We run outpatient therapy rooms for people recovering from stroke and arm injuries. We build and repair our own equipment. We need an upper limb rehabilitation robot on wheels that one therapist can push from room to room. It holds the patient's forearm and hand, and moves, assists or resists them through a set swing. The swing must be available about an upright axis and about a level one. Other hand attachments must fit by hand, without tools.

Patients sit or stand, so the height must suit both. No electronic fault may drive a limb past the limit that the therapist has set, or with more than the peak torque. Our technicians must be able to replace any worn part with ordinary tools. The machine works indoors all day, is wiped clean, and must suit IEC 60601-1.

| Need | Target |
|---|---|
| Yearly build | 60 |
| Build cost | under €6,500 each |
| Height of forearm rest | from 550 mm or lower to 1,600 mm or higher |
| Hand force to change height | under 50 N |
| Limb lying on forearm rest, upright axis | 150 N |
| Weight held at grip, level axis | 4 kg |
| Patient's level pull at grip | 150 N at any height, without tipping |
| Push test | 15 % of own weight at 1.5 m, from any side, without tipping |
| Torque | 20 N m rated, 30 N m peak |
| Speed | 120 degrees/s |
| Swing | at least 270 degrees, each end set in steps of 20 degrees or finer |
| Smallest patient effort noticed | 0.1 N m |
| Adjustment from turning axis to grip | at least 80 mm |
| Size when moved | 750 mm wide, 1,000 mm long, 1,950 mm high |
| Mass | 95 kg at most |
| Supply | 230 V |

The designer's answer:

**1. What loads the machine**

- Level axis: 4 kg at full reach is 39 N × 0.38 m = 15 N m. The attachment's own weight adds an estimated 3 N m, so 20 N m rated is enough.
- Power: 30 N m × 2.1 rad/s = 63 W.
- A patient who pulls 150 N at full reach makes 57 N m, more than the drive does. The structure must allow for that.
- Every kilogram that moves up and down needs another to balance it, so the head's floor and drive housings are aluminium.

**2. Height: a balanced slide beside the patient**

The rest needs 1,050 mm of travel and must go down to 550 mm. A two-stage lifting column under the head would be over 1 m tall when closed. A gas spring with that stroke is over 2.1 m long when open, taller than the machine may be. A motor-driven slide works, but adds a motor, a brake and guards against trapping.

I choose a 60 × 60 mm aluminium column, 1,615 mm long, with a counterweight. A 25 mm T10 steel-cord belt joins head and weight over a 24-tooth pulley. Each carriage stops 2 mm short of the column's middle plane, so the two pass with 4 mm between them. The head travels 1,390 mm.

Each carriage has four profiled rollers on hardened 10 mm shafts. A 150 N limb on the rest, up to 620 mm out, makes 93 N m. Over rollers 106 mm apart that is 880 N a pair, and the head's own weight adds to it. This load acts along the rollers' axles, so the slide needs a load test. Eccentric pins take out the play.

The weight is trimmed with 10 mm steel plates of 15 N each, so balance can be set within about 8 N.

**3. Holding the height**

A lever on an M12 thread presses a lined disc against the pulley. The disc spring gives 1.4 kN: 1,400 N × 0.4 × 33.5 mm = 19 N m, or about 490 N at the belt. That is three times the limb. A pin lock would hold more, but only at fixed heights. The belt can only pull, so upward the head is held by its own weight, an estimated 225 N.

**4. One motor for two axes**

Two drives would need a second motor, gearbox, torque sensor and amplifier. A tilting head would swing all that mass. The cost aim decides for one gearmotor on a level shaft, with a mitre pair that turns an upright shaft at the same speed. The attachment plugs into either.

- Motor: 125 W, 0.4 N m, 3,000 rpm. Through 100:1 it can turn at 180 degrees/s. 30 N m needs about 0.33 N m at the motor, at 90 % efficiency.
- Gearbox: rated 32 N m.
- Gears: module 2, 30 teeth, hardened. The tooth force at 30 N m is 30 / 0.0258 = 1.2 kN, and 2.2 kN when a patient pulls with 57 N m against an end stop.
- Upright shaft: 25 mm stainless in two matched angular contact bearings, back to back, because the arm's load tilts it.
- Level shaft: one bearing locates it, the other floats.

**5. Feeling the patient without a moving cable**

A torque sensor on the turning shaft would need a lead that winds up. I put a 50 N m gauged disc between the gearbox and its bracket. It stands still and reads the reaction. Its class of 0.05 % is 0.025 N m.

**6. Limits that do not rely on software**

A friction coupling slips at 30 N m. Beyond it, a dog on the level shaft swings between two pegs. Each peg sits on its own 90 mm disc with 24 holes, 15 degrees apart, held by a spring plunger. The therapist pulls a knob, leads the arm to the patient's limit and lets go. A pin between two holes holds nothing, so a switch must keep the drive off until both are home; the model has none. The widest swing is 306 degrees.

At 30 N m the 6 mm plunger pin takes 714 N on a 6 mm lever, about 200 MPa. If the patient pushes the same way with 57 N m more, it is about 590 MPa. A hardened pin should bear that, but the dog's 18 mm key then presses at 290 MPa (8.7 kN on 12 × 2.5 mm) and must be longer. The whole stop needs a proof test.

The stop button has two contacts, one for each of two relays in series. Either relay cuts the drive's supply.

**7. A base that rolls and stands**

The castors stand 654 × 550 mm apart, bolted through bent brackets to an 8 mm steel plate. The push test needs 0.15 × 1.5 m = 225 mm from the centre of mass to the wheels, whatever the mass. With the wheels trailing inward, half the track is 275 − 24 = 251 mm. A 510 mm track would leave a margin of only 6 mm, and the arm swung out takes about 4 mm of it (2.1 kg × 150 mm / 87 kg). The rear wheels stand about 260 mm behind the centre of mass. With the rear castors 80 mm further forward it would be 190 mm, too little for a push toward the counterweight.

If one castor takes the whole 850 N with its wheel trailing outward, its bracket sees 850 N × 142 mm. Over an 80 × 6 mm section that would be 251 MPa against 235, so the bracket is 8 mm thick, for 141 MPa. It still needs a load test.

**8. Forearm attachment**

A cranked aluminium arm carries a rail on a dovetail. The rail moves 62 mm in and 10 mm out, and the grip another 30 mm, all clamped by knobs. A 20 mm keyed spigot and one cross knob hold the attachment to the output. The cuff is an ABS trough. A 3 mm aluminium saddle inside it carries the arm's and straps' load to three screws.

**9. Cover, cables and bought parts**

At 60 a year the cover is vacuum-formed ABS; an injection mould would never pay for itself. All electronics sit in the head, so only the mains cord leaves it. Mains and motor leads run along one side and signal leads along the other, clipped to the motor bracket and tied to the stays. The stop button's lead is a spiral cord, so the cover lifts off with it connected.

Bought: castors, rollers, guide shafts, belt, bearings, gears, motor, gearbox, sensor, coupling, encoder, 24 V medical supply, servo drive, plungers and lobed knobs.

**Making**

- Laser-cut steel, bent or welded where needed, then coated: base, brackets, counterweight.
- Sawn and drilled: column, top housing, weight box.
- Milled 6061: carriages, gear housing, motor bracket, arm, rail. Flat faces and open pockets suit small batches.
- Turned: shafts, axle, pulley, tower, spacers, pins.
- Laser-cut aluminium, drilled in a jig: the head's floor.
- Printed: end caps and cover blocks.
- Moulded rubber: the grip's sleeve.

**Assembly and service**

1. Bolt brackets, castors and column to the base; add guide shafts and stop posts.
2. Slide both carriages on from the top.
3. Fit top housing, brake, pulley, axle and lever.
4. Thread the belt, clamp each end in the open, then screw it to its carriage. Close the housing.
5. Bolt on the empty weight box and the head bracket.
6. Screw the electronics to the head's floor. Build the drive as one unit, set it there by three dowels, wire it, lower the cover, and screw on the end stops' knobs.
7. Bolt the head to its bracket, add the weight plates, fit the attachment, and trim the plates until it balances.

With the attachment and the end stops' two knobs off, ten screws from below free the cover. Two side plates open the top housing.

**Check against the brief**

- Height of rest: met, 469 to 1,859 mm.
- Hand force: to be tested. Imbalance is about 8 N, and up to 29 N with the attachment off; friction comes on top. A limb on the rest adds up to 150 N, too much; whether it can come off first is still to be asked. If not, the lift needs a motor.
- 150 N limb: lock met, 490 N. Column sway and the rollers' side load are to be tested.
- 4 kg at the grip: met, an estimated 18 N m; gearbox and coupling allow 30.
- 150 N pull without tipping: **missed** high up. At 87 kg the base restores 853 N × 0.251 m = 214 N m sideways, so it tips with the grip above 1.4 m. Toward the counterweight the limit is about 1.5 m. Fold-out feet must reach 400 mm from the centre of mass on every side, for 341 N m against 150 N × 1.98 m = 297 N m with the arm raised on the level axis, and the drive must stay off until they are down. Their hinges, their locks and the switches that tell the drive they are down have still to be worked out.
- Push test: met without sway, but close to the 225 mm needed, so the column's sway must be worked out and the test made. Sideways there are 251 − 4 = 247 mm with the arm swung out. Toward the counterweight there are about 260 mm, and 260 − 7 = 253 mm with the attachment off.
- Torque and speed: rated torque and speed met, as the gearbox bears 32 N m and can turn at 180 degrees/s. Peak open: the coupling must pass 30 N m and no more, yet its slip scatters. For safety it must err low, and the buyer has yet to accept a peak just under 30 N m; slip torque is set and tested on each machine.
- Swing: met, 306 degrees in 15 degree steps; the stops' strength is to be tested. On the level axis the head must be raised first, since that axis starts 234 mm above the floor.
- 0.1 N m effort: to be tested, as seals and bearings add friction; if too much, gap seals must replace the lip seals.
- Grip adjustment: met, 102 mm.
- Size: met. About 700 mm wide over the pedals, 900 to 970 mm long with the arm folded, depending on the rail's setting, and at most 1,775 mm high over the lever. The feet must fold within 750 × 1,000 mm.
- Mass: open, estimated at 87 kg without the feet and the motor's brake.
- 230 V and IEC 60601-1: medical supply and filtered inlet chosen; stability is short as above, the rest to be tested.
- Cost: not costed; all parts must be priced before release. The single drive, the unpowered lift, the formed cover and the laser-cut steel serve it.
- Attachments without tools: met, one knob. Repair with ordinary tools, pushing by one therapist and heat over a full day: to be tested. Wiping clean: not yet, as fabric straps and foam need a sealed surface.

Other weak spots: the drive has no holding brake, so without power a limb on the level axis sinks slowly. The motor needs a spring-applied brake, with a hand release outside the cover that frees the patient; whether it fits the 38 mm between motor and rear panel must be checked. The lock lever is 1.7 m above the floor; the therapists must try whether all can reach it. One belt carries the head, so each needs a proof load, and a sample with its clamps must hold 3 kN, eight times head and limb.

**Tipping and sinking: not yet cured in the model**

The model that follows has neither the fold-out feet nor the motor's brake. Both hold up its release, and so do the end stops' switch, the dog's longer key and the belt's 3 kN test. Feet and brake together must fit in the 8 kg left under the mass limit.

design.py (build123d, millimetres) builds the pieces and their assembly, and ends with product, the parts list, where each made piece names the folder of its shop programs. Its other words: bodies: what moves as one, the first standing still; joins: how the copies of a body hold; joints: a tree, each at 0 in the pose drawn; stops: copies that meet at the end of a range; couples: gears, screws, belts and cables; cables: drawn only; order: each copy with the way it comes from, and how far; show: about six seconds of the product at work; carries: the load of its use; yearly: how many are made in a year; spec: the ratings, loads, sizes and flows of such a product; drives: what moves each axis; tools: tool points with their payload; unit: two parts of one bought reducer or screw; tolerances: datums, sizes and fits that matter, by piece. Part 1 of 5:

FILE: design.py
"""Upper limb rehabilitation robot: a counterweighted drive head on a mobile column, with a forearm attachment."""

from collections import namedtuple
from functools import cache
from math import acos, atan, cos, degrees, pi, radians, sin, tan

from build123d import *


# ---------------------------------------------------------------- standard sizes

PITCH = {3: 0.5, 4: 0.7, 5: 0.8, 6: 1, 8: 1.25, 10: 1.5, 12: 1.75}  # ISO 261 coarse
CORE = {3: 2.5, 4: 3.3, 5: 4.2, 6: 5, 8: 6.8, 10: 8.5}  # tap drills
CLEAR = {3: 3.4, 4: 4.5, 5: 5.5, 6: 6.6, 8: 9, 12: 13}  # ISO 273
CAP_HEAD = {3: (5.5, 2.5), 4: (7, 3), 5: (8.5, 4), 6: (10, 5), 8: (13, 6)}  # ISO 4762: head, key
BUTTON_HEAD = {3: (5.7, 2), 4: (7.6, 2.5), 5: (9.5, 3), 6: (10.5, 4), 8: (14, 5)}  # ISO 7380: head, key
COUNTERBORE = {4: 8, 5: 10, 6: 11}
WASHER = {4: (4.3, 9, 0.8), 6: (6.4, 12, 1.6), 8: (8.4, 16, 1.6), 12: (13, 24, 2.5)}  # ISO 7089
NUT = {4: (7, 3.2), 6: (10, 5.2), 12: (18, 10.8)}  # ISO 4032: flats, height
KEY = {5: (5, 3, 2.3), 6: (6, 3.5, 2.8), 8: (7, 4, 3.3)}  # DIN 6885 by width: height, depth in shaft, depth in hub
Bearing = namedtuple("Bearing", "bore outside width ring")
B6302, B6005, B6205 = Bearing(15, 42, 13, 23.7), Bearing(25, 47, 12, 32), Bearing(25, 52, 15, 33.6)
LEAD_IN = 0.5
SEAT_TIGHT, JOURNAL_PLAY, PIN_TIGHT = 0.02, 0.02, 0.02  # an N7 seat for a turning ring, an f6 journal for a standing one, the hole for a pressed m6 pin
UP, DOWN, RIGHT, LEFT, BACK, FRONT = (0, 0, 1), (0, 0, -1), (1, 0, 0), (-1, 0, 0), (0, 1, 0), (0, -1, 0)
ON_FLOOR, FROM_TOP = (Align.CENTER, Align.CENTER, Align.MIN), (Align.CENTER, Align.CENTER, Align.MAX)
BOTH = (-1, 1)

# ---------------------------------------------------------------- base

BASE_Z, BASE_T, BASE_MID, BASE_L, BASE_W, BASE_CORNER = 27, 8, 130, 734, 520, 10
BASE_TOP = BASE_Z + BASE_T
CASTOR_SPAN, CASTOR_TRACK, CASTOR_ROOM, CASTOR_H = 654, 550, 100, 90  # with the castors trailing inward, this track bears a push of 15 % of the weight at 1.5 m (IEC 60601-1, 9.4.2.3)
CASTOR_SWIVELS = (-8, 120, 150, 150)
WHEEL_D, WHEEL_W, TYRE_T, TWIN_W, TRAIL, CASTOR_BOSS, CASTOR_BELLY = 75, 13, 6, 54, 24, 44, 62
BRACKET_W, BRACKET_T, BRACKET_R, BRACKET_FACE, BRACKET_TOE = 80, 8, 10, 108, 168  # face and toe: from the castor's stem
BRACKET_SCREW_X, BRACKET_SCREW_Y = 25, 148
BASE_END_W = CASTOR_TRACK - 2 * (BRACKET_FACE + BRACKET_R)
CASTOR_ARM_T, CASTOR_NOSE, CASTOR_ARM_BACK, CASTOR_HEEL_R = 12, 15, 8, 4
POST_X, POST_Y, POST_D, POST_H, BUFFER_D, BUFFER_H = 32, 52, 14, 18, 11, 12

# ---------------------------------------------------------------- column, top housing and height lock

COLUMN_W, COLUMN_L, COLUMN_CORNER, SLOT_AT = 60, 1615, 3, 15
SLOT_HALF = [(6, 0), (4, 2), (4, 3), (8, 3), (8, 5), (4, 9)]  # slot 8 with a 90 degree mouth: half width, depth
VOID_ARM = [(8, 8), (8, 18), (3, 24)]
COLUMN_TOP = BASE_TOP + COLUMN_L
GUIDE_D, GUIDE_L = 10, COLUMN_L - 0.6
GUIDE_HALF = [SLOT_HALF[0], (3.8, 2.2), (3.8, 3.1), (5, 3.1), (3.5, 5.5)]  # the clamp profile seats in the slot's mouth and hooks under its lips
TOP_W, TOP_WALL, TOP_CORNER, TOP_SIDE_T, TOP_SCREW_Z = 100, 6, 9, 3, 30
TOP_L = TOP_W - 2 * TOP_SIDE_T
PULLEY_Z = COLUMN_TOP + TOP_W / 2
BELT_PITCH, BELT_W, BELT_T, BELT_TOOTH_H, BELT_TOOTH_ROOT, BELT_TOOTH_TIP = 10, 25, 2, 2.5, 5.3, 3.5  # ISO 17396 T10
BELT_NOTCH_W, BELT_NOTCH_X, BELT_NOTCH_R = 32, 31, 5
PULLEY_TEETH, PULLEY_D, GROOVE_R, GROOVE_SUNK, GROOVE_FLANK = 24, 74.6, 2.6, 0.8, 25
PULLEY_PITCH_R = PULLEY_TEETH * BELT_PITCH / (2 * pi)
PULLEY_FACE, PULLEY_L, DRUM_D, PULLEY_LIP, PULLEY_LIP_D = 27, 34, 78, 2, 34
PULLEY_FRONT = -PULLEY_FACE / 2
PULLEY_FLANGE_T, PULLEY_SCREW_R = 2, 27
PULLEY_SPACER_D, SPACER_PILOT_D, SPACER_PILOT_T = 20, 41.4, 2  # the rim keeps the spacer in the axle's way until the axle is in
AXLE_FLANGE_D, AXLE_FLANGE_T, AXLE_BOSS_D, AXLE_BOSS_H, AXLE_SCREW_R = 42, 6, 18, 5, 15
AXLE_SHOULDER_D, AXLE_RELIEF, AXLE_END, AXLE_THREAD_END, LOCK_M = 20, 48, 52, 72, 12
LINING_T, LINING_BORE, BRAKE_D, BRAKE_T, BRAKE_HUB_D, BRAKE_L = 2, 57, 78, 8, 28, 29.5
BRAKE_PIN_R, BRAKE_PIN_D, BRAKE_PIN_L, BRAKE_GUIDE_D = 28, 8, 26, 14.95
SPRING_D, SPRING_WIRE, SPRING_POCKET_D, SPRING_POCKET, SPRING_FREE = 20, 1.8, 22, 12, 22
DISH_D, DISH_BORE, DISH_T, DISH_H = 25, 12.2, 1.5, 1.85  # DIN 2093 A 25, pressed from 2.05 by 1.4 kN; it keeps the clamp as the lining settles
BRAKE_Y = PULLEY_FRONT + PULLEY_L + LINING_T
SPRING_L = PULLEY_LIP + LINING_T + SPRING_POCKET
LEVER_Y = BRAKE_Y + BRAKE_L + DISH_H + WASHER[LOCK_M][2]
LEVER_L, LEVER_ANGLE, LEVER_HUB_D, LEVER_HUB_H = 75, 54, 24, 24

# ---------------------------------------------------------------- carriages and counterweight

HEAD_CARRIAGE_Z, WEIGHT_CARRIAGE_Z = 365, 1335
CARRIAGE_W, CARRIAGE_L, CARRIAGE_IN, CARRIAGE_OUT, PLATE_T, CARRIAGE_GAP, CARRIAGE_CORNER = 160, 160, 2, 58, 12, 32, 3
PLATE_X = CARRIAGE_OUT - PLATE_T
END_CAP_T, END_CAP_SCREW = 10, (35, 68)
ROLLER_Y, ROLLER_Z = 52, 53
ROLLER_D, ROLLER_W, ROLLER_BORE, ROLLER_CORE_D, ROLLER_REACH = 35, 15.9, 12, 18, 20.65  # LFR 5201-10
GUIDE_Y = ROLLER_Y - ROLLER_REACH
ROLLER_HEAD_D, ROLLER_HEAD_SUNK, WRENCH_HOLE_D, WRENCH_HOLE_R = 24, 0.5, 3, 9
ROLLER_THROW, ROLLER_TAIL_D, ROLLER_TAIL_END, ROLLER_SHIM_D, ROLLER_SHIM_T = 0.75, 10, 16, 16, 1  # turning a pin sets its roller's play
ROLLER_POCKET_W, ROLLER_POCKET_Y, ROLLER_POCKET_Z, ROLLER_POCKET_R, GUIDE_ROOM = 17, 71, 30, 6.5, 1
HOUSING_SCREWS = [(y, s * z) for y, z in ((44, 12), (68, 40)) for s in BOTH]
LOAD_SCREW_Y, LOAD_SCREW_Z = 48, (63, -30)
CLAMP_W, CLAMP_T, CLAMP_TEETH, CLAMP_GROOVE_W, CLAMP_GROOVE_H, CLAMP_SCREW_Y, CLAMP_SCREW_Z = 45, 6, 6, 5.5, 2.6, 17.5, 20
CLAMP_L, BELT_SEAT_T, BELT_CHANNEL_W = CLAMP_TEETH * BELT_PITCH, PLATE_X - PULLEY_D / 2, BELT_W + 0.5
LEDGE_PIN_D, LEDGE_PIN_L, LEDGE_PIN_PROUD, LEDGE_PIN_Z = 8, 16, 6, -24  # this pin finds the slot in the clamped end of the belt
WEIGHT_Z, WEIGHT_X, WEIGHT_Y, WEIGHT_H, WEIGHT_WALL, WEIGHT_CORNER, WEIGHT_LID_T = 1240, 120, 200, 200, 4, 10, 6
WEIGHT_PLATES, WEIGHT_PLATE_T, WEIGHT_PLAY, WEIGHT_NOTCH, TIE_HOLE_D = 8, 10, 1, (12, 22), 10
WEIGHT_BOX_H = WEIGHT_H - WEIGHT_PLATE_T - WEIGHT_LID_T
TIE_RODS, TIE_L = [(-20, -78), (20, 78)], 205
STOP_Z = BASE_TOP + POST_H + BUFFER_H
LIFT_DOWN = HEAD_CARRIAGE_Z - CARRIAGE_L / 2 - END_CAP_T - STOP_Z
LIFT_UP = WEIGHT_CARRIAGE_Z - CARRIAGE_L / 2 - END_CAP_T - STOP_Z

# ---------------------------------------------------------------- head: bracket, floor and cover (z from the floor plate's top)

FLOOR_Z, FLOOR_T, FLOOR_REAR = 340, 8, 100
HEAD_BRACKET_T, HEAD_BRACKET_R, HEAD_BRACKET_TOP, HEAD_BRACKET_TOE = 8, 10, 106, 372
HEAD_WINDOW_X, HEAD_WINDOW_SIZE, HEAD_WINDOW_R = 298, (104, 76), 8  # lightens the foot under the floor plate, and lets a key reach the motor bracket's screws
FLOOR_SPACER_FLATS, FLOOR_SPACER_H = 10, 20
FLOOR_SPACERS = [(x, s * y) for x, y in ((222, 70), (258, 52), (362, 70)) for s in BOTH]
HEAD_BRACKET_Z = -FLOOR_T - FLOOR_SPACER_H - HEAD_BRACKET_T
FLOOR_VENTS, VENT_W, VENT_L = [(x, -34) for x in range(130, 230, 20)], 8, 32
COVER_REAR, COVER_NOSE, COVER_W, COVER_REAR_R, COVER_NOSE_R, COVER_T = 96, 577, 200, 35, 40, 3
COVER_DRAFT, FLANK_DRAFT, COVER_EDGE_R, CREASE_R, FLANK_REAR = 2, 1, 20, 8, 112
HUMP_Z, DECK_Z, HUMP_FROM, HUMP_TO, DECK_FROM, HUMP_SLOPE, HUMP_R, DECK_R = 232, 213, 179, 292, 368, 20, 150, 110
CREASE = [(80, 167, 0), (385, 156, 250), (495, 85, 90), (523, -10, 0)]  # x, z, radius
WINDOW_X, WINDOW_Z_REAR, WINDOW_Z_FRONT, WINDOW_R = 343, 124, 111, 104
ARCH_W, ARCH_TOP, HUB_HOLE_D = 58, 145, 44
RIM_GAP = 1.5  # room for the scatter of the formed rim
PANEL_T, PANEL_INSET, PANEL_H, PANEL_END = 3, 5.5, 138, 360
PANEL_LAP_X, PANEL_REAR_H = 150, WINDOW_Z_REAR - 1.5  # the sides lap behind the cover
PANEL_VENT_Z, PANEL_VENT_L, PANEL_VENT_W = (84, 96, 108), 90, 5
TRIM_W, TRIM_T, TRIM_FROM, TRIM_FOOT, TRIM_GAP = 12, 3, 214, 15, 0.5
SIDE_BLOCK_X, NOSE_BLOCK_Y = (460, 525), 53
BLOCK_W, BLOCK_H, INSERT_L, PANEL_BLOCK_X, REAR_BLOCK_Y = 16, 14, 6, 270, 50
STOP_BUTTON_X, STOP_HOLE_D, STOP_TRAVEL = 129, 22.3, 4  # IEC 60947-5-1 panel hole
STOP_COLLAR_D, STOP_COLLAR_H, MUSHROOM_D, MUSHROOM_RIM, MUSHROOM_H = 26, 12, 36, 27, 31

# ---------------------------------------------------------------- drive (sizes along a shaft count from where the two shafts cross)

OUTPUT_X, OUTPUT_Z = 510, 104
HUB_D, HUB_A_END, HUB_B_END, HUB_KNOB_IN = 32, 146, 101, 15
SOCKET_D, SOCKET_L, SOCKET_KEY, SOCKET_KEY_L = 20, 30, 6, 26  # 20 H7 with a DIN 6885 key
RUN_OUT_D = 26.2  # the keyway ends in this groove
GEAR_M, GEAR_TEETH, GEAR_FACE, GEAR_FRONT, GEAR_BACK, GEAR_HUB_D, BACKLASH = 2, 30, 12, 23, 45, 42, 0.15
SHAFT_D, SLEEVE_D, SHIM_T, GEAR_KEY, KEY_L, END_WASHER_D, END_WASHER_T = 25, 31, 3, 8, 18, 32, 5
GEAR_KEY_AT = (GEAR_FRONT + GEAR_BACK) / 2 + 1
CASE_REAR, CASE_FRONT, CASE_W, CASE_TOP, CASE_WINDOW_R = -60, 49, 80, 56, 9
PILOT_H, PILOT_PLAY, NIP = 2, 0.06, 0.2  # each hub's bearing stands proud of its seat and centres the cap over it
GEAR_WINDOW, LOWER_WINDOW = (-47, 33, -38, 38), (-45, 36, -88, -48)  # x from, x to, z from, z to
CASE_FEET, CASE_DOWELS = [(x, s * 28) for x in (-48, 39) for s in BOTH], [(-40, 0), (30, 0)]
GEAR_COVER_T, GEAR_COVER_EDGE, GEAR_COVER_SCREWS = 1.5, 10, [(x, s * 43) for x in (-38, 14) for s in BOTH]
TOWER_SPIGOT_D, TOWER_FLANGE_D, TOWER_FLANGE_T, TOWER_D, TOWER_TOP, TOWER_LIP_D, TOWER_SCREW_R = 66, 94, 8, 70, 98, 46, 41
TOWER_CAP_TOP, TOWER_CAP_SCREW_R, OUTER_SPACER_BORE = 106, 30, 46
COLLAR_D, COLLAR_TOP, END_PLATE_T, END_PLATE_TOP = 42, 111, 8, 47
END_PLATE_SCREWS = [(s * 32, z) for s in BOTH for z in (-26, 30)] + [(s * 10, -80) for s in BOTH]
SEAL_D, SEAL_W, SEAL_POCKET, SEAL_BORE, SEAL_TIGHT, LIP_TIGHT = 42, 4, 4.5, 33, 0.2, 0.6
A_SHOULDER, B_SHOULDER = TOWER_TOP + PILOT_H, CASE_FRONT + PILOT_H
A_SPACER_L = A_SHOULDER - GEAR_BACK - SHIM_T - 2 * B6205.width
B_SLEEVE_L = B_SHOULDER - B6205.width + GEAR_FRONT - SHIM_T
LOCKNUT_D, LOCKNUT_T, LOCKNUT_PITCH, B_THREAD_FROM, B_THREAD_END = 38, 7, 1.5, -59, -70  # KM5
TAIL_D, TAIL_KEY, TAIL_IN = 20, 6, 22  # the level shaft's tail, and how far it stands in the coupling
ENCODER_D, ENCODER_W, READHEAD_R, READHEAD_SCREW_Y = 48, 8, 31, 9
END_STOP_D, END_STOP_T, END_STOP_BORE, END_STOP_PLAY = 90, 12, 32, 0.1  # a disc for each end of the swing, which rides on the dog's hub
PEG_R, PEG_D, PEG_L, BUSH_D = 32, 10, 20, 16  # each disc's peg meets the dog with its bush
PEG_PROUD = PEG_L - END_STOP_T
INDEX_STEP, INDEX_HOLE_D, INDEX_HOLE_L = 15, 7, 6.5  # degrees between the settings of an end stop
PEG_ANGLE = 90 + INDEX_STEP / 2  # from the plunger
SWING, SWING_MID = 153, 180  # the widest setting: degrees each way from the azimuth of the column; the therapist closes it in to the patient's range
DOG_BOSS_D, DOG_T, DOG_TIP, DOG_ROOT_R, DOG_COLLAR_D, DOG_COLLAR_T, DOG_GAP = 42, 16, 36, 5.5, 40, 5, 18
DOG_HALF = PEG_R * sin(radians(180 - SWING)) - BUSH_D / 2
FELT_T, FELT_ROOM = 3, 2.5  # with its plunger pulled, a disc is taken along by the shaft through this washer
DOG_L = DOG_GAP + 2 * (END_STOP_T + FELT_ROOM)
DOG_COLLAR_AT = B_THREAD_END - ENCODER_W - DOG_COLLAR_T
DOG_AT, TAIL_END = DOG_COLLAR_AT - DOG_L / 2, DOG_COLLAR_AT - DOG_L - TAIL_IN
TAIL_KEYS_AT, END_STOPS_AT = (DOG_AT, TAIL_END + TAIL_IN / 2), [DOG_AT + s * (DOG_GAP + END_STOP_T) / 2 for s in (1, -1)]
PLUNGER_M, PLUNGER_PITCH, PLUNGER_FLATS, PLUNGER_L, INDEX_PIN_D, INDEX_LIFT, INDEX_STUD_M, INDEX_STUD = 12, 1.5, 14, 18, 6, 9, 5, 10
PLUNGER_Y, PLUNGER_BRACKET_T, PLUNGER_BRACKET_H, PLUNGER_FOOT_Y, PLUNGER_SCREW, PLUNGER_EDGE = 48, 12, 48, 26, (33, 15), 12
INDEX_KNOB_Y, INDEX_KNOB_D, INDEX_KNOB_H, INDEX_KNOB_R, INDEX_KNOB_L, INDEX_NECK_D, INDEX_WAY_D = 68, 24, 10, 3, 48, 12, 15  # the knobs stand out of the cover's far side
COUPLING_D, COUPLING_L, COUPLING_HUB, COUPLING_HUB_D, COUPLING_BORE = 58, 62, 16, 40, 14
COUPLING_AT = TAIL_END + TAIL_IN - COUPLING_L
SENSOR_D, SENSOR_T, SENSOR_SPIGOT_D, SENSOR_HUB_D, SENSOR_SCREW_R, SENSOR_GAP = 90, 12, 68, 63, 39.5, 2  # it stands still between bracket and gearbox, and reads the reaction
SENSOR_LEAD_ANGLE = 202.5
GEARBOX_AT = COUPLING_AT - SENSOR_GAP - SENSOR_T
GEARBOX_L, GEARBOX_PILOT_D, GEARBOX_SCREW_R, GEARBOX_SHAFT_L, RATIO = 75, 40, 26, 35, 100  # size 60 planetary
PINION_COLLAR_D, PINION_SCREW_AT = 30, (3, 9, -63)
MOTOR_FLANGE, MOTOR_FLANGE_T, MOTOR_D, MOTOR_L, MOTOR_PILOT_D, MOTOR_SCREW_R, MOTOR_ENCODER_L = 60, 8, 57, 70, 50, 35, 16
MOTOR_BRACKET_T, MOTOR_BRACKET_W, MOTOR_BRACKET_TOP, MOTOR_FOOT_Y = 12, 96, 54, 30
MOTOR_BRACKET_X = OUTPUT_X + GEARBOX_AT - MOTOR_BRACKET_T / 2
STAYS, STAY_D, STAY_M, STAY_STUD, STAY_RELIEF, STAY_NECK_D = (60, 86), 12, 6, 12, 3, 4.6  # keep gearbox and level shaft in line when the floor plate flexes
STAY_L = CASE_REAR - GEARBOX_AT
DOWEL_D, DOWEL_L, DOWEL_IN, DOWEL_SLOT = 6, 16, 9, (9, 6.05)  # one dowel stands in a hole of the floor plate, two in slots

# ---------------------------------------------------------------- electrics: centre on the floor plate, size, screw pattern

SUPPLY_AT, SUPPLY_SIZE, SUPPLY_SCREWS = (188, 35), (130, 86, 43), (100, 50)
DRIVE_AT, DRIVE_SIZE, DRIVE_SCREWS = (364, 40), (100, 72, 24), (88, 40)
RESISTOR_AT, RESISTOR_SIZE, RESISTOR_SCREW_X = (180, -64), (50, 16, 16), 30
BOARD_AT, BOARD_SIZE, BOARD_SCREWS, STANDOFF_H = (380, -42), (130, 74, 1.6), (120, 64), 10
BOARD_PLUGS = {"supply": (-54, 16), "drive power": (-29, 25), "drive bus": (22, 29), "bridge": (42, 29), "encoder": (57, 6), "stop": (-44, -28)}
POWER_PLUG_H, SIGNAL_PLUG_H = 10.5, 7  # Phoenix MSTBVA and JST XH headers
SUPPLY_SOCKET, DRIVE_SOCKET, SOCKET_H, INLET_H = (57, 26), (32, 28), 6, 38  # from the unit's centre
INLET_AT, INLET_CUTOUT, INLET_SCREW_Y = (432, 44), (28, 48), 31  # IEC 60320 C14
EARTH_AT, BOND_AT, CASE_EARTH_AT, LUG_L, LUG_T, TOOTH_WASHER_T = (470, 62), (500, 62), (-52, -68), 14, 0.8, 0.5
CORD_D, PHASE_D, LEAD_D, BRIDGE_D = 7, 6, 4.5, 3  # sheathed mains, motor phases, feedback and stop leads, the torque bridge's lead
CABLE_TIES, CABLE_TIE_W = {"mains": (372, 1, CORD_D), "bridge rear": (350, -1, BRIDGE_D), "bridge front": (404, -1, BRIDGE_D)}, 4.8  # x, side and cable, on the lower stays
CABLE_CLIPS = {"mains": (1, 74, CORD_D), "phases": (1, 100, PHASE_D), "feedback": (1, 126, LEAD_D), "stop": (-1, 74, LEAD_D)}  # side, height and cable, on the motor bracket's edges, inboard of the cover's blocks
CORD_CLIP_AT, CORD_CLIP_W, CORD_CLIP_T, CORD_CLIP_REACH = (150, 86), 10, 1, 9  # leads the mains cord, which has an angled plug, back to the column

# ---------------------------------------------------------------- forearm attachment (x outward from output A, z from the hub's top)

ARM_AZIMUTH = 204
ARM_W, ARM_BOSS_H, ARM_BAR_TOP, ARM_TOP, ARM_CHIN, TONGUE_FROM, TONGUE_Z, TONGUE_END = 34, 9, 39, 60, 110, 143, 49, 182
RISER_FOOT, RISER_TOP, ARM_FILLET, ARM_BLEND = 46, 69, 7, 4
DOVETAIL_Y, DOVETAIL_NECK, DOVETAIL_H, DOVETAIL_ANGLE, DOVETAIL_FROM, DOVETAIL_TO, DOVETAIL_PLAY = -7.5, 9, 4, 60, 75, 175, 0.1
SPIGOT_L, SPIGOT_SEAT_D, SPIGOT_SEAT_L, SPIGOT_PIN_D, SPIGOT_PIN_Z, SPIGOT_PIN_L = 28, 18, 28, 5, 20, 30
RAIL_FROM, RAIL_TO, RAIL_H, RAIL_CAP_T = -33, 243, 18, 5
RAIL_IN, RAIL_OUT, RAIL_PIN_D, RAIL_CAP_SCREW = 62, 10, 4, (9, 11)  # fully out, the grip stands at 380 and passes a finger's room over the stop button
RAIL_PIN_X = (DOVETAIL_TO + RAIL_IN + RAIL_PIN_D / 2, DOVETAIL_FROM - RAIL_OUT - RAIL_PIN_D / 2)
RAIL_KNOB_X, SIDE_KNOB_X, GRIP_KNOB_X, KNOB_D, SIDE_KNOB_D, GRIP_KNOB_D = 162, 151, 206, 28, 38, 25
CLAMP_WASHER_D, CLAMP_WASHER_T, CLAMP_HEEL, CLAMP_RELIEF = 24, 3, 3, 0.5  # the washer bridges from a heel on the arm to the rail
ROD_W, ROD_L, ROD_Y, ROD_Z, ROD_NOSE, ROD_SLOT_W, ROD_SLOT_H, ROD_TRAVEL = 10, 96, 9, 11, 1, 4, 2, 30  # square bar
ROD_PLAY, ROD_NECK = 0.07, 6  # the bar's T-slot
STEM_W, STEM_T, STEM_R, STEM_Z, STEM_JOG = 18, 6, 6, 22, (268, 296)
GRIP_X, GRIP_D, GRIP_L, GRIP_LEAN, GRIP_CAP_H, GRIP_CAP_R = 319, 44, 138, 17, 11, 7
GRIP_CORE_D = 30
STUD_ROWS, STUD_FIRST, STUD_PITCH, STUDS_ROUND, STUD_D, STUD_H = 6, 14, 16, 12, 4.5, 1.5
CUFF_FROM, CUFF_L, CUFF_T, CUFF_R, CUFF_FLAT, CUFF_TAPER = 27, 172, 3, 40, 42, 5  # an open U, inside its liner 100 wide at the elbow and 70 at the wrist
CUFF_ELBOW_H, CUFF_WRIST_H, CUFF_CORNER = 64, 54, 13
CUFF_SCREW_X, CUFF_SLEEVE_D, LINER_HOLE_D = (60, 110, 160), 6, 10
SADDLE_T, SADDLE_SHORT = 3, 2  # a metal trough between cuff and liner takes the arm's and the straps' load to the screws
CUFF_WALL = CUFF_T + SADDLE_T
LINER_T, LINER_PROUD, LINER_RIM = 5, 3, 1
PAD_W, PAD_NECK, PAD_LAP, PAD_CORNER, PAD_RUNS = 50, 14, 24, 20, [36, (12, 60), 6, (-22, 90), 90]
Strap = namedtuple("Strap", "at slope rise")  # along the cuff's wall; from the rim it rises so steeply and so far over the arm
WRIST_STRAP, ELBOW_STRAP = Strap(139, 8, 4), Strap(41, 30, 15)
STRAP_W, STRAP_T, STRAP_GAP, STRAP_KNEE, STRAP_CROWN = 38, 2, 0.2, 4, 40
RIVET_D, ANCHOR_RIVET_Z, FAR_RIVET_Z, RIVET_EDGE, LOOP_Z, LOOP_WIRE = 4, 20, 46, 6, (41, 50), 3


# ---------------------------------------------------------------- features

Holes = namedtuple("Holes", "points out kind d depth blind sink bore", defaults=(False, 0, None))


def clear(points, out, m, depth, sink=False, bore=0):
    """Clearance holes for screws of size m in the face that looks along out; countersunk, or counterbored so deep."""
    return Holes(points, out, "drill", CLEAR[m], depth, False, 2.24 * m * sink, (COUNTERBORE[m], bore) if bore else None)


def tapped(points, out, m, depth, blind=True):
    return Holes(points, out, "tap", m, depth, blind)


def reamed(points, out, d, depth, blind=False):
    return Holes(points, out, "ream", d, depth, blind)


def pressed(points, out, d, depth, blind=False):
    return reamed(points, out, round(d - PIN_TIGHT, 2), depth, blind)


def drilled(points, out, d, depth, blind=False):
    return Holes(points, out, "drill", d, depth, blind)


def pilot(holes):
    """Diameter and depth of the drill that goes ahead of a tap or reamer."""
    if holes.kind == "tap":
        return CORE[holes.d], holes.depth + 2.5 * PITCH[holes.d] * holes.blind
    if holes.kind == "ream":
        return round(holes.d - 0.2, 1), holes.depth + holes.blind
    return holes.d, holes.depth


def seats(holes, lift=0):
    """Where the screws of a hole pattern sit, each with its z pointing out of the work."""
    sunk = holes.bore[1] if holes.bore else 0
    return [Plane(Vector(p) + Vector(holes.out) * (lift - sunk), z_dir=holes.out).location for p in holes.points]


def drill(*patterns):
    for holes in patterns:
        with Locations(*[Plane(p, z_dir=holes.out) for p in holes.points]):
            Cylinder(holes.d / 2, holes.depth, align=FROM_TOP, mode=Mode.SUBTRACT)
            if holes.blind and holes.kind != "drill":
                Cylinder(pilot(holes)[0] / 2, pilot(holes)[1], align=FROM_TOP, mode=Mode.SUBTRACT)
            if holes.sink:
                Cone(holes.d / 2, holes.sink / 2, (holes.sink - holes.d) / 2, align=FROM_TOP, mode=Mode.SUBTRACT)
            if holes.bore:
                Cylinder(holes.bore[0] / 2, holes.bore[1], align=FROM_TOP, mode=Mode.SUBTRACT)


def circle_of(radius, count, z=0, first=45):
    return [(radius * cos(a), radius * sin(a), z) for a in (radians(first + 360 * k / count) for k in range(count))]


def corners(size, at=(0, 0), z=0):
    return [(at[0] + i * size[0] / 2, at[1] + j * size[1] / 2, z) for i in BOTH for j in BOTH]


def stepped(start, *steps, lead=LEAD_IN, inside=False):
    """The (radius, z) line of a shaft or bore through (diameter, to z) steps, with every outer corner chamfered."""
    line, way = [], 1 if inside else -1
    for k, (d, end) in enumerate(steps):
        edge = [not 0 <= n < len(steps) or way * (steps[n][0] - d) > 2 * lead for n in (k - 1, k + 1)]
        line += [(d / 2 + way * lead, start), (d / 2, start + lead)] if edge[0] else [(d / 2, start)]
        line += [(d / 2, end - lead), (d / 2 + way * lead, end)] if edge[1] else [(d / 2, end)]
        start = end
    return line


def bored(start, *steps, lead=LEAD_IN):
    return stepped(start, *steps, lead=lead, inside=True)


def outline(points, plane=Plane.XY):
    """A face through (u, v) or (u, v, corner radius) points."""
    with BuildSketch(plane) as sketch:
        with BuildLine():
            Polyline([p[:2] for p in points], close=True)
        make_face()
        for u, v, radius in (p for p in points if len(p) > 2 and p[2]):
            fillet(sketch.vertices().sort_by_distance((u, v, 0))[0], radius)
    return sketch.sketch


def section(outside, inside=None):
    """Half the section of a round piece about z."""
    return outline(outside + (inside or [(0, outside[0][1]), (0, outside[-1][1])])[::-1], Plane.XZ)


def block(x, y, z, mode=Mode.ADD):
    with Locations((sum(x) / 2, sum(y) / 2, sum(z) / 2)):
        Box(x[1] - x[0], y[1] - y[0], z[1] - z[0], mode=mode)


def barrel(d, start, end, mode=Mode.ADD):
    with Locations((0, 0, start)):
        Cylinder(d / 2, end - start, align=ON_FLOOR, mode=mode)


def keyseat(shaft_d, width, at, length=KEY_L):
    """The seat of a key in a shaft along z, on its +x side."""
    with BuildSketch(Plane.YZ.offset(shaft_d / 2 - KEY[width][1])) as seat:
        with Locations((0, at)):
            SlotOverall(length, width, rotation=90)
    extrude(seat.sketch, KEY[width][0], mode=Mode.SUBTRACT)


def keyway(bore_d, width, start, end):
    block((0, bore_d / 2 + KEY[width][2]), (-width / 2, width / 2), (start, end), Mode.SUBTRACT)


def key_seat(shaft_d, width, at):
    return Plane((shaft_d / 2 - KEY[width][1], 0, at), x_dir=UP, z_dir=RIGHT).location


# A bent sheet, seen along its bends: from start along heading, through straight lengths and (angle, inner radius) bends.
# The line is the underside of the flat; the thickness lies on its left, and a positive angle turns left.
Strip = namedtuple("Strip", "plane start heading runs t")


def stations(strip):
    """Point and heading at the start of each run, and at the end."""
    found = [(Vector(strip.start), strip.heading)]
    for run in strip.runs:
        point, heading = found[-1]
        way = Vector(1, 0).rotate(Axis.Z, heading)
        if isinstance(run, tuple):
            to_centre = way.rotate(Axis.Z, 90) * (run[1] + strip.t if run[0] > 0 else -run[1])
            found.append((point + to_centre - to_centre.rotate(Axis.Z, run[0]), heading + run[0]))
        else:
            found.append((point + way * run, heading))
    return found


def bent(strip):
    marks = stations(strip)
    with BuildSketch(strip.plane) as sketch:
        with BuildLine():
            sides = [[p + Vector(0, lift).rotate(Axis.Z, h) for p, h in marks] for lift in (0, strip.t)]
            for side in sides:
                for run, (_, heading), a, b in zip(strip.runs, marks, side, side[1:]):
                    if isinstance(run, tuple):
                        TangentArc(a, b, tangent=Vector(1, 0).rotate(Axis.Z, heading))
                    else:
                        Line(a, b)
            Line(sides[0][0], sides[1][0])
            Line(sides[0][-1], sides[1][-1])
        make_face()
    return sketch.sketch


def ring(outside, inside, length, lead=0.3):
    with BuildPart() as part:
        revolve(section(stepped(0, (outside, length), lead=lead), bored(0, (inside, length), lead=lead)), Axis.Z)
    return part.part


# ---------------------------------------------------------------- standard parts


def hex_socket(key, top, depth):
    with BuildSketch(Plane.XY.offset(top)) as socket:
        RegularPolygon(key / 2, 6, major_radius=False)
    extrude(socket.sketch, -depth, mode=Mode.SUBTRACT)


def hexagon(flats, start, end):
    with BuildSketch(Plane.XY.offset(start)) as face:
        RegularPolygon(flats / 2, 6, major_radius=False)
    extrude(face.sketch, end - start)


def shank(m, length, top=0):
    return [(0.4 * m, -length), (m / 2, 0.1 * m - length), (m / 2, top)]


@cache
def make_cap_screw(m, length):
    head, key = CAP_HEAD[m]
    with BuildPart() as part:
        revolve(section(shank(m, length) + [(head / 2, 0), (head / 2, 0.9 * m), (head / 2 - 0.1 * m, m)]), Axis.Z)
        hex_socket(key, m, 0.55 * m)
    return part.part


@cache
def make_button_screw(m, length):
    head, key = BUTTON_HEAD[m]
    with BuildPart() as part:
        revolve(section(shank(m, length) + [(head / 2, 0), (head / 2, 0.08 * m), (0.4 * head, 0.33 * m), (0.24 * head, 0.55 * m)]), Axis.Z)
        hex_socket(key, 0.55 * m, 0.33 * m)
    return part.part


@cache
def make_countersunk_screw(m, length):
    with BuildPart() as part:
        revolve(section(shank(m, length, -0.62 * m) + [(1.12 * m, 0)]), Axis.Z)
        hex_socket(BUTTON_HEAD[m][1], 0, 0.44 * m)
    return part.part


@cache
def make_set_screw(m, length):
    with BuildPart() as part:
        revolve(section(shank(m, length)), Axis.Z)
        hex_socket(m / 2, 0, 0.47 * m)
    return part.part


@cache
def make_pin(d, length):
    with BuildPart() as part:
        revolve(section(stepped(0, (d, length), lead=0.1 * d)), Axis.Z)
    return part.part


@cache
def make_washer(m):
    bore, outside, t = WASHER[m]
    with BuildPart() as part:
        barrel(outside, 0, t)
        barrel(bore, 0, t, Mode.SUBTRACT)
    return part.part


@cache
def make_nut(m):
    with BuildPart() as part:
        hexagon(NUT[m][0], 0, NUT[m][1])
        barrel(m, 0, NUT[m][1], Mode.SUBTRACT)
    return part.part


@cache
def make_dome_nut(m):
    dome = 0.475 * NUT[m][0]
    with BuildPart() as part:
        barrel(2 * dome, 0, 2 * m)
        fillet(part.edges().sort_by(Axis.Z)[-1], dome - 0.3)
        hexagon(NUT[m][0], 0, 0.8 * m)
        barrel(m, 0, 1.2 * m, Mode.SUBTRACT)
    return part.part


@cache
def make_key(width, length=KEY_L):
    with BuildPart() as part:
        with BuildSketch():
            SlotOverall(length, width)
        extrude(amount=KEY[width][0])
    return part.part


@cache
def make_inner_ring(bearing):
    return ring(bearing.ring, bearing.bore, bearing.width)


@cache
def make_outer_ring(bearing):
    return ring(bearing.outside, bearing.ring + 0.2, bearing.width)


def make_tie_rod():
    with BuildPart() as part:
        revolve(section(shank(6, TIE_L)), Axis.Z)
    return part.part


def make_insert():
    with BuildPart() as part:
        barrel(5, -INSERT_L, 0)
        barrel(4, -INSERT_L, 0, Mode.SUBTRACT)
    return part.part


def make_rivet():
    grip = CUFF_WALL + STRAP_T
    with BuildPart() as part:
        barrel(7, -grip - 2.4, -grip)
        barrel(RIVET_D, -grip, 0)
        barrel(7, 0, 2.4)
        fillet([part.edges().sort_by(Axis.Z)[k] for k in (0, -1)], 2.2)
    return part.part


@cache
def make_knob(d, stud, bush=0, dog=0):
    """A lobed knob on an M6 stud, which points to -z from the neck or its steel bush."""
    neck, head = 8, 12
    with BuildPart() as part:
        with BuildSketch(Plane.XY.offset(bush + neck)) as lobes:
            Circle(d / 2)
            with PolarLocations(0.62 * d, 7):
                Circle(0.18 * d, mode=Mode.SUBTRACT)
            fillet(lobes.vertices(), 0.06 * d)
        extrude(amount=head)
        barrel(13, bush, bush + neck)
        if bush:
            barrel(10, 0, bush)
        barrel(6, dog - stud, 0)
        if dog:
            barrel(ROD_SLOT_W - 0.1, -stud, dog - stud)
    return part.part


# ---------------------------------------------------------------- base and castors

CASTORS = [(BASE_MID + i * CASTOR_SPAN / 2, j * CASTOR_TRACK / 2) for i in BOTH for j in BOTH]
POSTS = [(s * POST_X, s * POST_Y) for s in BOTH]
COLUMN_CORES = (2 * SLOT_AT, 2 * SLOT_AT)
BASE_COLUMN_HOLES = clear(corners(COLUMN_CORES), DOWN, 8, BASE_T)
BASE_POST_HOLES = clear([(x, y, 0) for x, y in POSTS], DOWN, 6, BASE_T)
BASE_BRACKET_HOLES = tapped([(x + s * BRACKET_SCREW_X, y * (1 - 2 * BRACKET_SCREW_Y / CASTOR_TRACK), 0) for x, y in CASTORS for s in BOTH], DOWN, 8, BASE_T, blind=False)
BASE_HOLES = [BASE_COLUMN_HOLES, BASE_POST_HOLES, BASE_BRACKET_HOLES]


def base_outline():
    with BuildSketch() as sketch:
        with Locations((BASE_MID, 0)):
            Rectangle(CASTOR_SPAN - CASTOR_ROOM, BASE_W)
        with Locations(*CASTORS):
            Circle(CASTOR_ROOM, mode=Mode.SUBTRACT)
        fillet([v for v in sketch.vertices() if abs(v.Y) > BASE_W / 2 - 1], BASE_CORNER)
        with Locations((BASE_MID, 0)):
            RectangleRounded(BASE_L, BASE_END_W, 3)
    return sketch.sketch


def make_base_plate():
    with BuildPart() as part:
        extrude(base_outline(), BASE_T)
        drill(*BASE_HOLES)
    return part.part


# The bracket's origin lies on the floor under the castor's stem, and +y points away from the base plate.
CASTOR_BRACKET = Strip(Plane.YZ, (-BRACKET_TOE, BASE_Z - BRACKET_T), 0, [BRACKET_TOE - BRACKET_FACE - BRACKET_R, (90, BRACKET_R), CASTOR_H - BASE_Z - BRACKET_R], BRACKET_T)
CASTOR_BRACKET_HOLES = clear([(s * BRACKET_SCREW_X, -BRACKET_SCREW_Y, BASE_Z - BRACKET_T) for s in BOTH], DOWN, 8, BRACKET_T)


def make_castor_bracket():
    with BuildPart() as part:
        extrude(bent(CASTOR_BRACKET), BRACKET_W / 2, both=True)
        drill(CASTOR_BRACKET_HOLES)
    return part.part


def make_castor_arm():
    heel = Vector(BRACKET_W / 2, CASTOR_ARM_BACK - BRACKET_FACE)
    nose = Vector(CASTOR_NOSE, 0).rotate(Axis.Z, degrees(atan(heel.Y / heel.X) + acos(CASTOR_NOSE / heel.length)))
    with BuildPart() as part:
        with BuildSketch():
            with BuildLine():
                Polyline((-nose.X, nose.Y), (-heel.X, heel.Y), (-heel.X, -BRACKET_FACE), (heel.X, -BRACKET_FACE), heel, nose)
                ThreePointArc(nose, (0, CASTOR_NOSE), (-nose.X, nose.Y))
            make_face()
            Circle(CLEAR[12] / 2, mode=Mode.SUBTRACT)
        extrude(amount=CASTOR_ARM_T)
        fillet(part.edges().group_by(Axis.Z)[-1].sort_by(Axis.Y)[0], CASTOR_HEEL_R)
    return part.part


def make_castor_stem():
    with BuildPart() as part:
        barrel(11, CASTOR_H - 36, CASTOR_H - 4)
        barrel(22, CASTOR_H - 4, CASTOR_H)
        barrel(12, CASTOR_H, CASTOR_H + 24)
    return part.part


def make_castor_body():
    hood = TWIN_W / 2 - WHEEL_W - 1
    axle = Plane.XZ.shift_origin((TRAIL, 0, WHEEL_D / 2))
    with BuildPart() as part:
        revolve(section([(CASTOR_BELLY / 2, 12, 18), (CASTOR_BOSS / 2, CASTOR_H - 14, 30), (CASTOR_BOSS / 2, CASTOR_H - 1, 3)]), Axis.Z)
        with BuildSketch(axle):
            Circle(WHEEL_D / 2 + 1)
        extrude(amount=TWIN_W, both=True, mode=Mode.SUBTRACT)
        with BuildSketch(axle):
            Circle(WHEEL_D / 2 - 2)
        extrude(amount=hood, both=True)
        extrude(outline([(-17, 62), (-26, 20, 12), (TRAIL - 8, 3), (TRAIL + 10, 62), (18, 80)], Plane.XZ), hood, both=True)
        extrude(outline([(24, 70), (30, 81, 4), (50, 80, 6), (66, 57, 3), (74, 52, 1), (72, 48, 1), (56, 52)], Plane.XZ), hood - 1, both=True)  # brake pedal
        with BuildSketch(axle):
            Circle(4.05)
        extrude(amount=TWIN_W, both=True, mode=Mode.SUBTRACT)
        barrel(11.1, CASTOR_H - 37, CASTOR_H, Mode.SUBTRACT)
        barrel(23, CASTOR_H - 4, CASTOR_H, Mode.SUBTRACT)
    return part.part


def make_castor_wheels():
    rim, inner, outer = WHEEL_D / 2 - TYRE_T, TWIN_W / 2 - WHEEL_W, TWIN_W / 2
    half = [(4, inner - 0.9), (8, inner - 0.9), (8, inner), (rim, inner), (rim, outer), (rim - 3, outer + 1.5), (10, outer + 3)]
    with BuildPart() as part:
        revolve(section([(r, -z) for r, z in half[::-1]] + half), Axis.Z)
    return part.part


def make_castor_tyre():
    with BuildPart() as part:
        barrel(WHEEL_D, -WHEEL_W / 2, WHEEL_W / 2)
        fillet(part.edges().filter_by(GeomType.CIRCLE), 3)
        barrel(WHEEL_D - 2 * TYRE_T, -WHEEL_W, WHEEL_W, Mode.SUBTRACT)
    return part.part


POST_OUT = stepped(0, (POST_D, POST_H))
POST_HOLE = tapped([(0, 0, POST_H)], UP, 6, POST_H, blind=False)


def make_stop_post():
    with BuildPart() as part:
        revolve(section(POST_OUT), Axis.Z)
        drill(POST_HOLE)
    return part.part


def make_buffer():
    with BuildPart() as part:
        barrel(BUFFER_D, 0, BUFFER_H)
        fillet(part.edges().sort_by(Axis.Z)[-1], 2)
        barrel(6, -7, 0)
    return part.part


# ---------------------------------------------------------------- column


def round_column(quarter):
    """One face's points, repeated on all four faces."""
    return [p for k in range(4) for p in ([(x, y), (-y, x), (-x, -y), (y, -x)][k] + tuple(r) for x, y, *r in quarter)]


SLOT = [(u, COLUMN_W / 2 - depth) for u, depth in SLOT_HALF] + [(-u, COLUMN_W / 2 - depth) for u, depth in SLOT_HALF[::-1]]
COLUMN_OUTLINE = round_column([(COLUMN_W / 2, COLUMN_W / 2, COLUMN_CORNER)] + [(at + u, v) for at in (SLOT_AT, -SLOT_AT) for u, v in SLOT])
COLUMN_VOID = round_column(VOID_ARM + [(-u, v) for u, v in VOID_ARM[:0:-1]])
COLUMN_HOLES = [tapped(corners(COLUMN_CORES, z=z), out, 8, 24) for z, out in ((0, DOWN), (COLUMN_L, UP))]


def column_section():
    with BuildSketch() as sketch:
        add(outline(COLUMN_OUTLINE))
        add(outline(COLUMN_VOID), mode=Mode.SUBTRACT)
        with GridLocations(*COLUMN_CORES, 2, 2):
            Circle(CORE[8] / 2, mode=Mode.SUBTRACT)
    return sketch.sketch


def make_column():
    with BuildPart() as part:
        extrude(column_section(), COLUMN_L)
        drill(*COLUMN_HOLES)
    return part.part


GUIDES = [Pos(x, 0, 0) * Rot(0, 0, turn) for x in (SLOT_AT, -SLOT_AT) for turn in (0, 180)]


def make_guide_shaft():
    """A hardened shaft in the clamp profile that holds it in a slot of the column's +y face."""
    half = [(u, COLUMN_W / 2 - depth) for u, depth in GUIDE_HALF]
    with BuildPart() as part:
        with BuildSketch():
            add(outline(half + [(-u, v) for u, v in half[::-1]]))
            with Locations((0, GUIDE_Y)):
                Circle(GUIDE_D / 2)
        extrude(amount=GUIDE_L, dir=UP)
    return part.part


# ---------------------------------------------------------------- top housing, pulley and height lock

TOP_IN = TOP_W / 2 - TOP_WALL
TOP_SCREWS = (TOP_W - TOP_WALL, 2 * TOP_SCREW_Z)
TOP_FOOT_HOLES = clear(corners(COLUMN_CORES, z=-TOP_W / 2), DOWN, 8, TOP_WALL)
TOP_KEY_HOLES = drilled(corners(COLUMN_CORES, z=TOP_W / 2), UP, 9, TOP_WALL)  # for the key of the column screws
TOP_AXLE_HOLE = reamed([(0, -TOP_W / 2, 0)], FRONT, AXLE_SHOULDER_D, TOP_WALL)
TOP_AXLE_SCREW_HOLES = tapped([(x, -TOP_W / 2, z) for x, z, _ in circle_of(AXLE_SCREW_R, 3, first=90)], FRONT, 4, TOP_WALL, blind=False)
TOP_BRAKE_HOLE = drilled([(0, TOP_W / 2, 0)], BACK, BRAKE_HUB_D + 0.6, TOP_WALL)
TOP_PIN_HOLES = drilled([(s * BRAKE_PIN_R, TOP_W / 2, 0) for s in BOTH], BACK, BRAKE_PIN_D + 0.5, TOP_WALL)
TOP_END_HOLES = [tapped([(s * TOP_L / 2, y, z) for y, z, _ in corners(TOP_SCREWS)], (s, 0, 0), 3, 6) for s in BOTH]
TOP_SIDE_HOLES = clear(corners(TOP_SCREWS, z=TOP_SIDE_T), UP, 3, TOP_SIDE_T)


def make_top_housing():
    with BuildPart() as part:
        with BuildSketch(Plane.YZ):
            RectangleRounded(TOP_W, TOP_W, TOP_CORNER)
            RectangleRounded(2 * TOP_IN, 2 * TOP_IN, TOP_CORNER - TOP_WALL, mode=Mode.SUBTRACT)
        extrude(amount=TOP_L / 2, both=True)
        with BuildSketch(Plane.XY.offset(-TOP_W / 2)):
            with Locations(*[(s * TOP_W / 2, 0) for s in BOTH]):
                RectangleRounded(TOP_W - 2 * BELT_NOTCH_X, BELT_NOTCH_W, BELT_NOTCH_R)
        extrude(amount=TOP_WALL, mode=Mode.SUBTRACT)
        drill(TOP_FOOT_HOLES, TOP_KEY_HOLES, TOP_AXLE_HOLE, TOP_AXLE_SCREW_HOLES, TOP_BRAKE_HOLE, TOP_PIN_HOLES, *TOP_END_HOLES)
    return part.part


def make_top_side():
    with BuildPart() as part:
        with BuildSketch():
            RectangleRounded(TOP_W, TOP_W, TOP_CORNER)
        extrude(amount=TOP_SIDE_T)
        drill(TOP_SIDE_HOLES)
    return part.part

PULLEY_OUT = stepped(0, (PULLEY_D, PULLEY_FACE), (DRUM_D, PULLEY_L))
PULLEY_IN = bored(0, (B6302.outside - SEAT_TIGHT, PULLEY_L - PULLEY_LIP), (PULLEY_LIP_D, PULLEY_L))
PULLEY_HOLES = tapped(circle_of(PULLEY_SCREW_R, 3), DOWN, 3, 7)
PULLEY_FLANGE_HOLES = clear(circle_of(PULLEY_SCREW_R, 3, -PULLEY_FLANGE_T), DOWN, 3, PULLEY_FLANGE_T)
PULLEY_SPACER_L = PULLEY_L - PULLEY_LIP - 2 * B6302.width
GROOVE_APEX = PULLEY_D / 2 - GROOVE_SUNK - GROOVE_R / sin(radians(GROOVE_FLANK))
GROOVE = [(GROOVE_APEX, 0, GROOVE_R)] + [(PULLEY_D / 2 + 1, s * (PULLEY_D / 2 + 1 - GROOVE_APEX) * tan(radians(GROOVE_FLANK))) for s in BOTH]


def make_pulley():
    with BuildPart() as part:
        revolve(section(PULLEY_OUT, PULLEY_IN), Axis.Z)
        with BuildSketch():
            with PolarLocations(0, PULLEY_TEETH):
                add(outline(GROOVE))
        extrude(amount=PULLEY_FACE, mode=Mode.SUBTRACT)
        drill(PULLEY_HOLES)
    return part.part


def make_pulley_flange():
    with BuildPart() as part:
        with BuildSketch():
            Circle(DRUM_D / 2)
            Circle(PULLEY_LIP_D / 2, mode=Mode.SUBTRACT)
        extrude(amount=-PULLEY_FLANGE_T)
        drill(PULLEY_FLANGE_HOLES)
    return part.part


PULLEY_SPACER_OUT = stepped(0, (PULLEY_SPACER_D, (PULLEY_SPACER_L - SPACER_PILOT_T) / 2), (SPACER_PILOT_D, (PULLEY_SPACER_L + SPACER_PILOT_T) / 2), (PULLEY_SPACER_D, PULLEY_SPACER_L), lead=0.3)
PULLEY_SPACER_BORE = B6302.bore + 0.2
PULLEY_SPACER_IN = bored(0, (PULLEY_SPACER_BORE, PULLEY_SPACER_L))


def make_pulley_spacer():
    with BuildPart() as part:
        revolve(section(PULLEY_SPACER_OUT, PULLEY_SPACER_IN), Axis.Z)
    return part.part


AXLE_FACE, AXLE_SEAT_END = -TOP_W / 2 - AXLE_FLANGE_T, PULLEY_FRONT + PULLEY_L - PULLEY_LIP
AXLE_OUT = stepped(AXLE_FACE - AXLE_BOSS_H, (AXLE_BOSS_D, AXLE_FACE), (AXLE_FLANGE_D, -TOP_W / 2), (AXLE_SHOULDER_D - 0.04, PULLEY_FRONT), (B6302.bore - JOURNAL_PLAY, AXLE_SEAT_END), (BRAKE_GUIDE_D, AXLE_RELIEF), (LOCK_M - 2.4, AXLE_END), (LOCK_M, AXLE_THREAD_END))
AXLE_HOLES = clear(circle_of(AXLE_SCREW_R, 3, AXLE_FACE, first=-90), DOWN, 4, AXLE_FLANGE_T, sink=True)


def make_pulley_axle():
    with BuildPart() as part:
        revolve(section(AXLE_OUT), Axis.Z)
        drill(AXLE_HOLES)
    return part.part


BRAKE_OUT = stepped(0, (BRAKE_D, BRAKE_T), (BRAKE_HUB_D - 0.1, BRAKE_L))
BRAKE_IN = bored(0, (SPRING_POCKET_D, SPRING_POCKET), (B6302.bore + 0.1, BRAKE_L))
BRAKE_HOLES = pressed([(s * BRAKE_PIN_R, 0, BRAKE_T) for s in BOTH], UP, BRAKE_PIN_D, BRAKE_T)


def make_brake_disc():
    with BuildPart() as part:
        revolve(section(BRAKE_OUT, BRAKE_IN), Axis.Z)
        drill(BRAKE_HOLES)
    return part.part


def make_brake_lining():
    with BuildPart() as part:
        barrel(BRAKE_D - 2 * LEAD_IN, 0, LINING_T)
        barrel(LINING_BORE, 0, LINING_T, Mode.SUBTRACT)
    return part.part


def make_disc_spring():
    rim, eye, land = DISH_D / 2, DISH_BORE / 2, 1
    with BuildPart() as part:
        revolve(outline([(rim - land, 0), (rim, 0), (rim, DISH_T), (eye + land, DISH_H), (eye, DISH_H), (eye, DISH_H - DISH_T)], Plane.XZ), Axis.Z)
    return part.part


def make_brake_spring():
    with BuildPart() as part:
        barrel(SPRING_D, 0, SPRING_L)
        barrel(SPRING_D - 2 * SPRING_WIRE, 0, SPRING_L, Mode.SUBTRACT)
    return part.part


def make_lock_lever():
    with BuildPart() as part:
        barrel(LEVER_HUB_D, 0, LEVER_HUB_H)
        fillet(part.edges().sort_by(Axis.Z)[-1], 4)
        with BuildSketch(Plane.YZ.shift_origin((0, 0, 14))):
            RectangleRounded(14, 9, 3)
        with BuildSketch(Plane.YZ.offset(LEVER_L).shift_origin((LEVER_L, 0, 19))):
            RectangleRounded(12, 7, 3)
        loft()
        barrel(LOCK_M, 0, LEVER_HUB_H - 5, Mode.SUBTRACT)
    return part.part


def make_belt():
    """An open T10 belt, from the counterweight's clamp over the pulley to the head's clamp."""
    quarter, land = PULLEY_TEETH * BELT_PITCH / 4, PULLEY_D / 2
    start, end = (s * (quarter + PULLEY_Z - z + CLAMP_L / 2) for s, z in ((-1, WEIGHT_CARRIAGE_Z), (1, HEAD_CARRIAGE_Z)))
    tooth = [(-BELT_TOOTH_ROOT / 2, 0), (-BELT_TOOTH_TIP / 2, BELT_TOOTH_H), (BELT_TOOTH_TIP / 2, BELT_TOOTH_H), (BELT_TOOTH_ROOT / 2, 0)]

    def place(along, radius):
        turn = max(-quarter, min(quarter, along)) / PULLEY_PITCH_R
        return radius * sin(turn), radius * cos(turn) - max(abs(along) - quarter, 0)

    teeth = [place(at + s, land - height) for at in range(round(start + BELT_PITCH / 2), round(end), BELT_PITCH) for s, height in tooth]
    back = [place(at, land + BELT_T) for at in (start, -quarter, 0, quarter, end)]
    with BuildPart() as part:
        with BuildSketch(Plane.XZ):
            with BuildLine():
                Polyline(back[1], back[0], place(start, land), *teeth, place(end, land), back[4], back[3])
                ThreePointArc(back[1:4])
            make_face()
        extrude(amount=BELT_W / 2, both=True)
    return part.part


# ---------------------------------------------------------------- carriages (origin on the column's axis, the plate toward +x)

PLATE_HOUSING_HOLES = clear([(CARRIAGE_OUT, s * y, z) for s in BOTH for y, z in HOUSING_SCREWS], RIGHT, 6, PLATE_T, bore=6.5)
PLATE_LOAD_HOLES = tapped([(CARRIAGE_OUT, s * LOAD_SCREW_Y, z) for s in BOTH for z in LOAD_SCREW_Z], RIGHT, 8, PLATE_T, blind=False)
CLAMP_SCREWS = (2 * CLAMP_SCREW_Y, 2 * CLAMP_SCREW_Z)
PLATE_CLAMP_HOLES = clear([(CARRIAGE_OUT, y, z) for y, z, _ in corners(CLAMP_SCREWS)], RIGHT, 4, PLATE_T, bore=6)
PLATE_LEDGE_HOLE = pressed([(CARRIAGE_OUT, 0, LEDGE_PIN_Z)], RIGHT, LEDGE_PIN_D, PLATE_T)
PLATE_HOLES = [PLATE_HOUSING_HOLES, PLATE_LOAD_HOLES, PLATE_CLAMP_HOLES, PLATE_LEDGE_HOLE]


def make_carriage_plate():
    with BuildPart() as part:
        block((PLATE_X, CARRIAGE_OUT), (-CARRIAGE_W / 2, CARRIAGE_W / 2), (-CARRIAGE_L / 2, CARRIAGE_L / 2))
        drill(*PLATE_HOLES)
    return part.part


ROLLER_PLACES = [(CARRIAGE_IN, ROLLER_Y, s * ROLLER_Z) for s in BOTH]
ROLLER_DEEP = SLOT_AT - CARRIAGE_IN
ROLLER_HEAD_HOLES = reamed(ROLLER_PLACES, LEFT, ROLLER_HEAD_D, ROLLER_DEEP, blind=True)
ROLLER_TAIL_HOLES = reamed(ROLLER_PLACES, LEFT, ROLLER_TAIL_D, ROLLER_DEEP + ROLLER_TAIL_END + 1, blind=True)._replace(bore=(ROLLER_SHIM_D + 0.5, ROLLER_DEEP + ROLLER_W / 2 + ROLLER_SHIM_T))
ROLLER_SCREW_HOLES = tapped([(PLATE_X, y, z) for _, y, z in ROLLER_PLACES], RIGHT, 6, PLATE_X - SLOT_AT - ROLLER_TAIL_END, blind=False)
GUIDE_GROOVE = GUIDE_D / 2 + GUIDE_ROOM
HOUSING_PLATE_HOLES = tapped([(PLATE_X, y, z) for y, z in HOUSING_SCREWS], RIGHT, 6, 16.5)
HOUSING_CAP_HOLES = [tapped([(*END_CAP_SCREW, s * CARRIAGE_L / 2)], (0, 0, s), 4, 9) for s in BOTH]


def make_roller_housing():
    with BuildPart() as part:
        block((CARRIAGE_IN, PLATE_X), (CARRIAGE_GAP, CARRIAGE_W / 2), (-CARRIAGE_L / 2, CARRIAGE_L / 2))
        fillet(part.edges().filter_by(Axis.Z).group_by(Axis.Y)[-1].sort_by(Axis.X)[0], CARRIAGE_CORNER)
        with BuildSketch(Plane.XZ.offset(-CARRIAGE_GAP)):
            with Locations(*[(SLOT_AT, s * CARRIAGE_L / 2) for s in BOTH]):
                RectangleRounded(ROLLER_POCKET_W, CARRIAGE_L - 2 * ROLLER_POCKET_Z, ROLLER_POCKET_R)
        extrude(amount=CARRIAGE_GAP - ROLLER_POCKET_Y, mode=Mode.SUBTRACT)
        block((SLOT_AT - GUIDE_GROOVE, SLOT_AT + GUIDE_GROOVE), (CARRIAGE_GAP, GUIDE_Y + GUIDE_GROOVE), (-CARRIAGE_L / 2, CARRIAGE_L / 2), Mode.SUBTRACT)
        drill(ROLLER_HEAD_HOLES, ROLLER_TAIL_HOLES, ROLLER_SCREW_HOLES, HOUSING_PLATE_HOLES, *HOUSING_CAP_HOLES)
    return part.part
